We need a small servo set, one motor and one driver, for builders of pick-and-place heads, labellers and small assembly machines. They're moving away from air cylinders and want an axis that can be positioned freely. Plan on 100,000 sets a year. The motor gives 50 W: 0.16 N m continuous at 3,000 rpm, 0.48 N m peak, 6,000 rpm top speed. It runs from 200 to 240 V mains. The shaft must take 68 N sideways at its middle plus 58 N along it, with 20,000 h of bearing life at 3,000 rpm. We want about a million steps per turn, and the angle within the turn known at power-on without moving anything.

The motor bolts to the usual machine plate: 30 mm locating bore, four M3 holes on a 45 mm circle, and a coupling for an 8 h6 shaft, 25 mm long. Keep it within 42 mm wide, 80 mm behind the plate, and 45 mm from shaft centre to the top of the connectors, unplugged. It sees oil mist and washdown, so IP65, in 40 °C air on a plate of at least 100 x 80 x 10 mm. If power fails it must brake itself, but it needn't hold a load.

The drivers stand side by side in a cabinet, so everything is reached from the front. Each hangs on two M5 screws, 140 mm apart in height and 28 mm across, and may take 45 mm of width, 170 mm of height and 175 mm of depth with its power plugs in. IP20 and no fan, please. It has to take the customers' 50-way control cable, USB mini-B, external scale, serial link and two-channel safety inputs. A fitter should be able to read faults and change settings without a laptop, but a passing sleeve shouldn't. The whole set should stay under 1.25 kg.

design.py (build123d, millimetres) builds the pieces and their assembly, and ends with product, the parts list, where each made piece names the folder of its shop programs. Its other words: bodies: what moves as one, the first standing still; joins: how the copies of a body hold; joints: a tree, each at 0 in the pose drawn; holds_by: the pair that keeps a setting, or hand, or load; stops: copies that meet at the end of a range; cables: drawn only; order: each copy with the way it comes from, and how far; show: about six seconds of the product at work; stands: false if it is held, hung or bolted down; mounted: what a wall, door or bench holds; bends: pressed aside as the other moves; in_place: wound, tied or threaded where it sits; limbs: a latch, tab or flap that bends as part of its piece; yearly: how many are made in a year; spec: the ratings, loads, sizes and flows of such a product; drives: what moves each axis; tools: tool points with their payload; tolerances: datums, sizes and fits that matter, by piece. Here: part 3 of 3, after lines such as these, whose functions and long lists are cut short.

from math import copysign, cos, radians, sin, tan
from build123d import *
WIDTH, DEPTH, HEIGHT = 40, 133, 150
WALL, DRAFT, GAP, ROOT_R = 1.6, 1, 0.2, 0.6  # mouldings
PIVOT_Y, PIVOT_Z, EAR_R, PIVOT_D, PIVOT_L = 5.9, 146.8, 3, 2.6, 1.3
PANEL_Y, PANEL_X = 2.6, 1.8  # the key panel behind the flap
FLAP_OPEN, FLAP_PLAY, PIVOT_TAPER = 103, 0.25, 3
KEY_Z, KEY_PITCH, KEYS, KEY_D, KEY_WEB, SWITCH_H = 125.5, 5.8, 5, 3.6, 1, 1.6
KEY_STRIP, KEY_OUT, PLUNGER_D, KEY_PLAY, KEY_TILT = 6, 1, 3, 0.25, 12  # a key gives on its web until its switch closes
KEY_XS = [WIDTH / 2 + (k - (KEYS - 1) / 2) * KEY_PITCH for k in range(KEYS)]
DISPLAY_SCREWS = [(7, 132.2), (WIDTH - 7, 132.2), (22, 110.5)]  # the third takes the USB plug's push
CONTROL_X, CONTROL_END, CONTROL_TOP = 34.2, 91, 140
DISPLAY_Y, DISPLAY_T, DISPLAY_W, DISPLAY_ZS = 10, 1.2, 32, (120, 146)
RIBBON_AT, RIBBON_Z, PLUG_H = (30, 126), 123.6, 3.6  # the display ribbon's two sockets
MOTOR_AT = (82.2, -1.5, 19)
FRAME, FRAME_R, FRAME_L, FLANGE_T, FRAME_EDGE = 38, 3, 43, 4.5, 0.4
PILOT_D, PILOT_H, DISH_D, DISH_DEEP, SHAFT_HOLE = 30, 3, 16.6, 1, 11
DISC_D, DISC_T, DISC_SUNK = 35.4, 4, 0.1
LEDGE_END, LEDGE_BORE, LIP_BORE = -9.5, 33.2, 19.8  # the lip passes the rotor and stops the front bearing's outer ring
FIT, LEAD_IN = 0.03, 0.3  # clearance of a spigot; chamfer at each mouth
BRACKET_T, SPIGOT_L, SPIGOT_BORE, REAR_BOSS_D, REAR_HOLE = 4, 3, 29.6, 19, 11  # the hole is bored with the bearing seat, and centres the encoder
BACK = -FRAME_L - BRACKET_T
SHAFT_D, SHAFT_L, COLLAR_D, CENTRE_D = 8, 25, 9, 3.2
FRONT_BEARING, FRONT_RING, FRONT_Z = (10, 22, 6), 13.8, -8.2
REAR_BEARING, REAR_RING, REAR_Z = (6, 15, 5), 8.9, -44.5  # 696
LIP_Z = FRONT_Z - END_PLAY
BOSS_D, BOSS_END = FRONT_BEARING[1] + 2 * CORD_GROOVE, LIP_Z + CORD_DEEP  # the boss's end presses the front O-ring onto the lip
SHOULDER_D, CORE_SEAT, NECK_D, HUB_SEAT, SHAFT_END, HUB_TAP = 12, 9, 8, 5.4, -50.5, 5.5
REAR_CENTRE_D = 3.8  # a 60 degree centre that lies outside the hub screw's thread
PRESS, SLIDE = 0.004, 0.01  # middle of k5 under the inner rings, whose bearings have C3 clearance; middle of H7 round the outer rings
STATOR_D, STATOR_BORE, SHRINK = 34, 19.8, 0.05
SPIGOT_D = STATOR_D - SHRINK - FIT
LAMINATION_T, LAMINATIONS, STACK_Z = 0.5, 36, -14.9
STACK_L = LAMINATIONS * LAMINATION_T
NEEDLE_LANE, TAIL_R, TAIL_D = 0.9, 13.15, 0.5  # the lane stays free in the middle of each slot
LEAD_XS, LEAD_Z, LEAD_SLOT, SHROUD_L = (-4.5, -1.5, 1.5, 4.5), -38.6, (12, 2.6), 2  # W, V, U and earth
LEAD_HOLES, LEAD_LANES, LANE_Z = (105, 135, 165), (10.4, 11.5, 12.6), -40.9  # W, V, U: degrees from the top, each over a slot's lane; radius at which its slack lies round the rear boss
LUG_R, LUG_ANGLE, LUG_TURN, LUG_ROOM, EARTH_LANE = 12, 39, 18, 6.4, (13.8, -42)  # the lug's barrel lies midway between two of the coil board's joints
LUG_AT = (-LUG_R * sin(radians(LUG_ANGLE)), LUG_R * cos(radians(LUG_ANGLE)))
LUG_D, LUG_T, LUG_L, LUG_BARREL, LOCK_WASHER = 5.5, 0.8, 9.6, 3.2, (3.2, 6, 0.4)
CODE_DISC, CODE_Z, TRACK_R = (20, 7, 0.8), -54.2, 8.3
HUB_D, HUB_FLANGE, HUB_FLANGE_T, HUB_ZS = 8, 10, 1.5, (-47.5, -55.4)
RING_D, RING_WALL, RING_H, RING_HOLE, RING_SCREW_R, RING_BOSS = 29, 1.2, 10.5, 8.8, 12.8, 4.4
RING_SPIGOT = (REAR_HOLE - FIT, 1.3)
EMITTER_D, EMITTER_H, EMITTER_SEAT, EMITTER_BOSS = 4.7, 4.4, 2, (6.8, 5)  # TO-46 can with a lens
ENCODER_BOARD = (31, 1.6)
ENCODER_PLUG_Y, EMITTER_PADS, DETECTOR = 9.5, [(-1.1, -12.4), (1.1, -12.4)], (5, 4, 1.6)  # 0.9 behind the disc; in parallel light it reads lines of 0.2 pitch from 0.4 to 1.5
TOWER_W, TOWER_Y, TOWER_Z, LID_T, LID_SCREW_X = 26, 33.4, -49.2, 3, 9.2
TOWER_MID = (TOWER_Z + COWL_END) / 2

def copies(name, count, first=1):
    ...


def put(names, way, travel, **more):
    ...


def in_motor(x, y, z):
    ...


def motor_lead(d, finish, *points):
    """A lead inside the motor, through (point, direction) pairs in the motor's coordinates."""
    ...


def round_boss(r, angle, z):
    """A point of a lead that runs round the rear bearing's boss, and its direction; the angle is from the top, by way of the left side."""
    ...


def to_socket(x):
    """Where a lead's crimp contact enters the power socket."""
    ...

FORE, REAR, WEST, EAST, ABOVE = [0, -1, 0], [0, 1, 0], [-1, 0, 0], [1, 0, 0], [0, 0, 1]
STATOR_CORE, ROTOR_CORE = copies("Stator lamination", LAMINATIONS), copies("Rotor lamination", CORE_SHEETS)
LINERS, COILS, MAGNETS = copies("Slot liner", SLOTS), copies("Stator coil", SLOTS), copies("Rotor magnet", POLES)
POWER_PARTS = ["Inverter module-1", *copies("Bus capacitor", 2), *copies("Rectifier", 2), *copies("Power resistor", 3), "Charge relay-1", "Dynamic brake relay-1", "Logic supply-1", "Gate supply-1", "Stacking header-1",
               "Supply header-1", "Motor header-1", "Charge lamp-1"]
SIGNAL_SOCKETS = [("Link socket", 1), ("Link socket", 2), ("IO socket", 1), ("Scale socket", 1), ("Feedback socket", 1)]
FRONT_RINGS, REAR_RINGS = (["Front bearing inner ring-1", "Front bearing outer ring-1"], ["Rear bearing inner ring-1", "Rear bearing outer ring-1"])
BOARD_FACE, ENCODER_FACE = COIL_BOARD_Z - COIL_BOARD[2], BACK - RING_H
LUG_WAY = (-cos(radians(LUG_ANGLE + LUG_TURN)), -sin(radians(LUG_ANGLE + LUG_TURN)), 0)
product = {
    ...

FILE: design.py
    "joints": [
        {"name": "shaft", "type": "hinge", "on": "frame", "moves": "rotor", "at": list(MOTOR_AT), "axis": FORE},
        {"name": "flap", "type": "hinge", "on": "frame", "moves": "flap", "at": [WIDTH / 2, PIVOT_Y, PIVOT_Z], "axis": WEST, "range": [0, FLAP_OPEN], "holds_by": ["Flap-1", "Bezel-1"]},  # two detents keep it open, two catches shut
    ],
    "stops": [{"joint": "flap", "at": 0, "between": ["Flap-1", "Bezel-1"]}, {"joint": "flap", "at": FLAP_OPEN, "between": ["Flap-1", "Bezel-1"]}],
    "bends": [["Flap-1", "Bezel-1"]],
    "limbs": [{"name": f"key {k}", "of": "Key pad-1", "box": [[x - KEY_D / 2 - 0.1, 0, KEY_Z - KEY_D], [x + KEY_D / 2 + 0.1, DISPLAY_Y, KEY_Z + KEY_D / 2 + 0.8]],
               "at": [x, PANEL_Y + WALL + KEY_WEB / 2, KEY_Z + KEY_D / 2 + 0.8], "axis": EAST, "range": [0, KEY_TILT]} for k, x in enumerate(KEY_XS, 1)],
    # 12 slots, 10 poles, 3.3 ohm a phase: with hot magnets 0.175 N m at 1.1 A rms and 0.5 N m at 4.7 A crest; 61 V rms between lines at 6000 rpm
    # 1.1 A is 15.6 A/mm2 and 16.5 W in hot copper: on a 100 x 80 x 10 plate (3 K/W) in air of 40 C the frame reaches 100 C and the winding 118 C, of class F's 155
    "drives": [{"joint": "shaft", "by": [STATOR_CORE[0], MAGNETS[0]], "rated": 0.16, "peak": 0.48, "speed": 36000, "brake": False}],
    "tools": [{"on": "Shaft-1", "at": in_motor(0, 0, SHAFT_L / 2), "payload_kg": 7}],  # 68 N across the shaft
    # Rails: mains 200 to 240 V, 2.5 A, at the supply plug -> a fuse in each pole, varistors, rectifiers -> 325 V bus -> inverter module (10 A) -> motor plug, 1.1 A rms, 4.7 A crest.
    #   Control mains at the same plug, fused in both poles -> 15 V, 0.46 A for gates and relays -> isolated 5 V, 0.7 A -> stacking header -> 3.3 V, 0.2 A on the control board.
    # Earth: the supply's and the motor's earth wires each have a screw in the chassis; the signal sockets' shells reach it through the control board's lower front screw.
    #   A shunt in the inverter's minus trips on a short between phases (9 A), a Hall sensor in its plus on a short to earth (10 A). The charging resistor has a thermal fuse.
    # Motor: power socket -> three phase leads, 0.2 mm2 -> coil board; earth lead, 0.75 mm2 -> M3 screw in the rear bracket. No holding brake; the dynamic brake relay shorts the windings through two resistors.
    # Encoder: 5 V, 0.1 A and an RS-485 pair from the feedback socket; encoder socket -> five-core lead -> encoder board -> two leads -> emitter.
    #   Its three tracks give the angle within a turn at power-on, 256 lines x 4096 = 20 bits; with the stored offset the driver commutates without moving the shaft. It also reports its temperature.
    # Stop: two safety inputs at the lower link socket; one shuts the upper gates' buffer, the other the lower gates'. The monitor output closes only when both buffers are off.
    # Display, keys and USB: a ribbon from the control board. No fan.
    # The mains lead and the two link cables between driver and motor are the installer's, cut to the machine's length; the wiring ends at their plugs and sockets.
    "cables": [
        # the phase leads are soldered to the coil board before it is varnished; their crimp contacts are clicked into the socket outside the frame, and the slack is laid round the rear boss and tied
        *[motor_lead(1, colour, (round_boss(TAIL_R, start, BOARD_FACE)[0], (0, 0, -1)), *(round_boss(r, angle, LANE_Z) for angle in range(start + 30, 300, 30)), round_boss(r, leave, LEAD_Z - 0.4), to_socket(x))
          for x, start, r, leave, colour in zip(LEAD_XS, LEAD_HOLES, LEAD_LANES, (355, 345, 330), ("black plastic", "white plastic", "red plastic"))],
        # the earth lead, the encoder lead and the ribbon each lie in a loop, so that they are joined before their bracket, cap or bezel is closed
        motor_lead(1.4, "green plastic", ((LUG_AT[0] + LUG_L * LUG_WAY[0], LUG_AT[1] + LUG_L * LUG_WAY[1], LUG_BARREL / 2 - FRAME_L), LUG_WAY),
                   *(round_boss(EARTH_LANE[0], angle, EARTH_LANE[1]) for angle in range(120, 260, 30)), round_boss(EARTH_LANE[0] + 0.2, 300, LEAD_Z - 0.4), to_socket(LEAD_XS[3])),
        motor_lead(1.8, "grey plastic", ((0, ENCODER_PLUG_Y + 2, ENCODER_FACE - ENCODER_BOARD[1] - 1.5), (0, 1, 0)), ((4.5, 15.5, -62), (1, 0, -0.5)), ((9.5, 3, -65), (0, -1, 0)), ((0, -8, -65), (-1, 0, 0)),
                   ((-9, 2, -65), (0, 1, 0)), ((-1.5, 16, -63.3), (0, 1, 0)), ((0, TOWER_Y - LID_T - 2, TOWER_MID), (0, 1, 0))),
        *[motor_lead(0.5, colour, ((x, -TRACK_R - EMITTER_D / 2 + 0.5, BACK - EMITTER_SEAT + 0.3), (0, -1, 0)), ((x, y, BACK - 4), (0, 0, -1)), ((x, y, ENCODER_FACE), (0, 0, -1)))
          for (x, y), colour in zip(EMITTER_PADS, ("red plastic", "black plastic"))],
        {"d": 1, "finish": "grey plastic", "through": [["frame", [WIDTH / 2, DISPLAY_Y + DISPLAY_T + PLUG_H, RIBBON_Z], REAR], ["frame", [21, 42, 119], REAR], ["frame", [22.5, 48, 123], ABOVE],
                                                       ["frame", [24, 41, RIBBON_AT[1]], FORE], ["frame", [CONTROL_X - PLUG_H, *RIBBON_AT], EAST]]},
    ],
    "order": [
        {"put": ["Chassis-1"]},
        put("Insulating sheet-1", WEST, 20),
        {"group": "power stage", "steps": [{"put": ["Power board-1"]}, put(POWER_PARTS, EAST, 30)]},
        put("@power stage", WEST, 40),
        put(copies("Module washer", 2), WEST, 20),  # the module lies on thermal grease
        put(copies("Module screw", 2), WEST, 20),
        put(copies("Board screw", 4), WEST, 15),
        {"group": "control stage", "steps": [{"put": ["Control board-1"]}, put("Stacking socket-1", WEST, 15),
                                             *[put([f"{name}-{k}", f"{name} insert-{k}"], WEST, 20) for name, k in SIGNAL_SOCKETS], put(copies("Jack post", 2), FORE, 10)]},
        put("@control stage", EAST, 30),
        put(copies("Board screw", 4, 5), EAST, 15),
        put("Left cover-1", WEST, 30),
        put("Right cover-1", EAST, 30),
        {"group": "display", "steps": [{"put": ["Display board-1"]}, put(["Display-1", "Monitor socket-1"], FORE, 15), put(["USB socket-1", "USB socket insert-1"], FORE, 15)]},
        {"group": "front", "steps": [{"put": ["Bezel-1"]}, put("Key pad-1", REAR, 30), put("@display", REAR, 35), put(copies("Tapping screw", len(DISPLAY_SCREWS)), REAR, 30)]},
        put("@front", FORE, 40),
        put("Flap-1", FORE, 15),
        put(copies("Earth washer", 2), FORE, 15),
        put(copies("Earth screw", 2), FORE, 15),
        put(["Supply plug-1", "Motor plug-1"], FORE, 15),
        put("Motor frame-1", EAST, 20),
        {"group": "stator core", "steps": [{"put": STATOR_CORE[:1]}, *[put(lamination, REAR, 5) for lamination in STATOR_CORE[1:]]]},  # in the die, a sheet a stroke
        {"group": "stator", "steps": [{"put": ["@stator core"]}, put(LINERS, REAR, 25),
                                      put("End insulator-1", FORE, 10), put("End insulator-2", REAR, 10), *[{"put": [coil_copy], "in_place": "wound"} for coil_copy in COILS], put("Coil board-1", REAR, 10)]},
        put("@stator", REAR, 40),
        put("Power socket gasket-1", ABOVE, 10),
        put("Power socket-1", ABOVE, 15),
        put(copies("Socket screw, thread lock", 2), ABOVE, 15),
        {"group": "rotor core", "steps": [{"put": ROTOR_CORE[:1]}, *[put(lamination, REAR, 5) for lamination in ROTOR_CORE[1:]]]},  # in the die, a sheet a stroke

        {"group": "rotor", "steps": [{"put": ["Shaft-1"]}, put("@rotor core", REAR, 40), put(MAGNETS, REAR, 40), {"put": ["Magnet wrap-1"], "in_place": "wound"},
                                     put(FRONT_RINGS, FORE, 40), put(REAR_RINGS, REAR, 15)]},
        put("@rotor", FORE, 60),
        put("Front O-ring-1", FORE, 40),
        {"group": "front end", "steps": [{"put": ["Front bracket-1"]}, put("Oil seal-1", REAR, 15)]},
        put("@front end", FORE, 40),  # slides over the outer ring
        put(copies("Face screw, thread lock", 3), FORE, 15),
        {"group": "rear end", "steps": [{"put": ["Rear bracket-1"]}, put("Wave washer-1", FORE, 10), put("Rear O-ring-1", FORE, 10), put("Earth lug-1", FORE, 10), put("Lock washer-1", FORE, 10), put("Lug screw-1", FORE, 10)]},
        put("@rear end", REAR, 20),
        put(copies("Tie screw, thread lock", 4), REAR, 25),
        {"group": "dust ring", "steps": [{"put": ["Encoder ring-1"]}, put("Encoder emitter-1", REAR, 15)]},
        put("@dust ring", REAR, 15),
        put("Encoder hub-1", REAR, 15),
        put("Hub screw, thread lock-1", REAR, 15),
        put("Encoder disc-1", REAR, 10),  # centred under a camera while the shaft turns in its own bearings, to 0.003 (1.2 minutes of arc), and then its glue is cured by UV light
        {"group": "read head", "steps": [{"put": ["Encoder board-1"]}, put("Encoder detector-1", FORE, 10)]},
        put("@read head", REAR, 10),
        put(copies("Encoder screw, thread lock", 2), REAR, 20),
        put("Cap gasket-1", REAR, 20),
        put("Encoder cap-1", REAR, 25),
        put(copies("Cap screw, thread lock", 4), REAR, 30),
        put("Encoder socket gasket-1", ABOVE, 10),
        put(["Encoder socket-1", *copies("Encoder socket nut", 2)], ABOVE, 15),
        put(copies("Lid screw", 2), ABOVE, 15),
        put("Top label-1", ABOVE, 10),
        put("Hot sign-1", ABOVE, 10),
        put(["Side label-1", "Cap label-1"], EAST, 10),
    ],
    "show": [{"move": {"flap": 90}, "seconds": 0.9}, {"move": {"key 3": KEY_TILT}, "seconds": 0.2}, {"move": {"key 3": 0}, "seconds": 0.2}, {"light": True, "seconds": 0.3},
             {"move": {"shaft": 1080}, "seconds": 1.8}, {"move": {"shaft": 720}, "seconds": 0.8}, {"move": {"shaft": 0}, "seconds": 1.2}, {"move": {"flap": 0}, "seconds": 0.8}],
    # the faces from the front bearing to the code disc and to the detector hold the 0.9 gap within 0.45 at worst
    "tolerances": {
        "Shaft": {"datums": [[SHOULDER_D / 2 - 0.5, 0, FRONT_Z], [(FRONT_BEARING[0] + PRESS) / 2, 0, FRONT_Z + 2]],
                  "features": [{"at": [SHAFT_D / 2, 0, SHAFT_L / 2], "size": "h6"},
                               *[{"at": [(size[0] + PRESS) / 2, 0, z + size[2] / 2], "size": "js5"} for size, z in ((FRONT_BEARING, FRONT_Z), (REAR_BEARING, REAR_Z))],
                               {"at": [(HUB_SEAT - SLIDE) / 2, 0, SHAFT_END + 2], "size": "js6"}, {"at": [REAR_CENTRE_D / 2 + 0.2, 0, SHAFT_END], "place": 0.05}]},
        "Front bracket": {"datums": [[DISC_D / 2 - 1, 0, -DISC_T], [(BOSS_D - FIT) / 2, 0, -DISC_T - 1.5]],
                          "features": [{"at": [PILOT_D / 2, 0, PILOT_H / 2], "size": "h7"}, {"at": [(FRONT_BEARING[1] + SLIDE) / 2, 0, FRONT_Z + FRONT_BEARING[2] / 2], "size": "JS7"},
                                       {"at": [FRONT_BEARING[1] / 2 - 1, 0, FRONT_Z + FRONT_BEARING[2]], "place": 0.025}]},
        "Rear bracket": {"datums": [[FRAME / 2 - 1, 0, -FRAME_L], [SPIGOT_D / 2, 0, 0.4 - FRAME_L]],
                         "features": [{"at": [(REAR_BEARING[1] + SLIDE) / 2, 0, REAR_Z + REAR_BEARING[2] / 2], "size": "JS7"}, {"at": [REAR_HOLE / 2, 0, BACK + 0.7], "size": "H7"},
                                      {"at": [0, RING_SCREW_R, BACK], "place": 0.05}]},
        "Motor frame": {"datums": [[DISC_D / 2 - 1, 0, -DISC_T], [BOSS_D / 2, 0, -DISC_T - 2]],
                        "features": [{"at": [(STATOR_D - SHRINK) / 2, 0, STACK_Z - STACK_L / 2], "size": "JS7"}, {"at": [LIP_BORE / 2 + 1, 0, LIP_Z], "place": 0.025},
                                     {"at": [FRAME / 2 - 1, 0, -FRAME_L], "place": 0.05}]},
        "Encoder hub": {"datums": [[HUB_SEAT / 2 - 0.6, 0, SHAFT_END], [HUB_SEAT / 2, 0, SHAFT_END + 1.5]],
                        "features": [{"at": [HUB_SEAT / 2, 0, SHAFT_END + 1.5], "size": "H7"}, {"at": [HUB_FLANGE / 2 - 0.5, 0, CODE_Z], "place": 0.03}]},
        "Encoder ring": {"datums": [[0, TRACK_R, 0], [RING_SPIGOT[0] / 2, 0, -0.5]], "features": [{"at": [RING_SCREW_R + 1.7, 0, RING_H], "place": 0.08}]},
    },
    "stands": False,
    "mounted": ["Chassis-1", "Motor frame-1"],
    "spec": {"grams": 1110, "volts": 230, "watts": 50, "rpm": 6000,
             "loads": [{"on": "Shaft-1", "newtons": 68, "way": [0, 0, -1], "at": in_motor(0, 0, SHAFT_L / 2)}, {"on": "Shaft-1", "newtons": 58, "way": REAR, "at": in_motor(0, 0, SHAFT_L)},
                       {"joint": "shaft", "newton_metres": 0.48}],
             "mates": [["Motor frame-1", "PCD 45"]]},
}
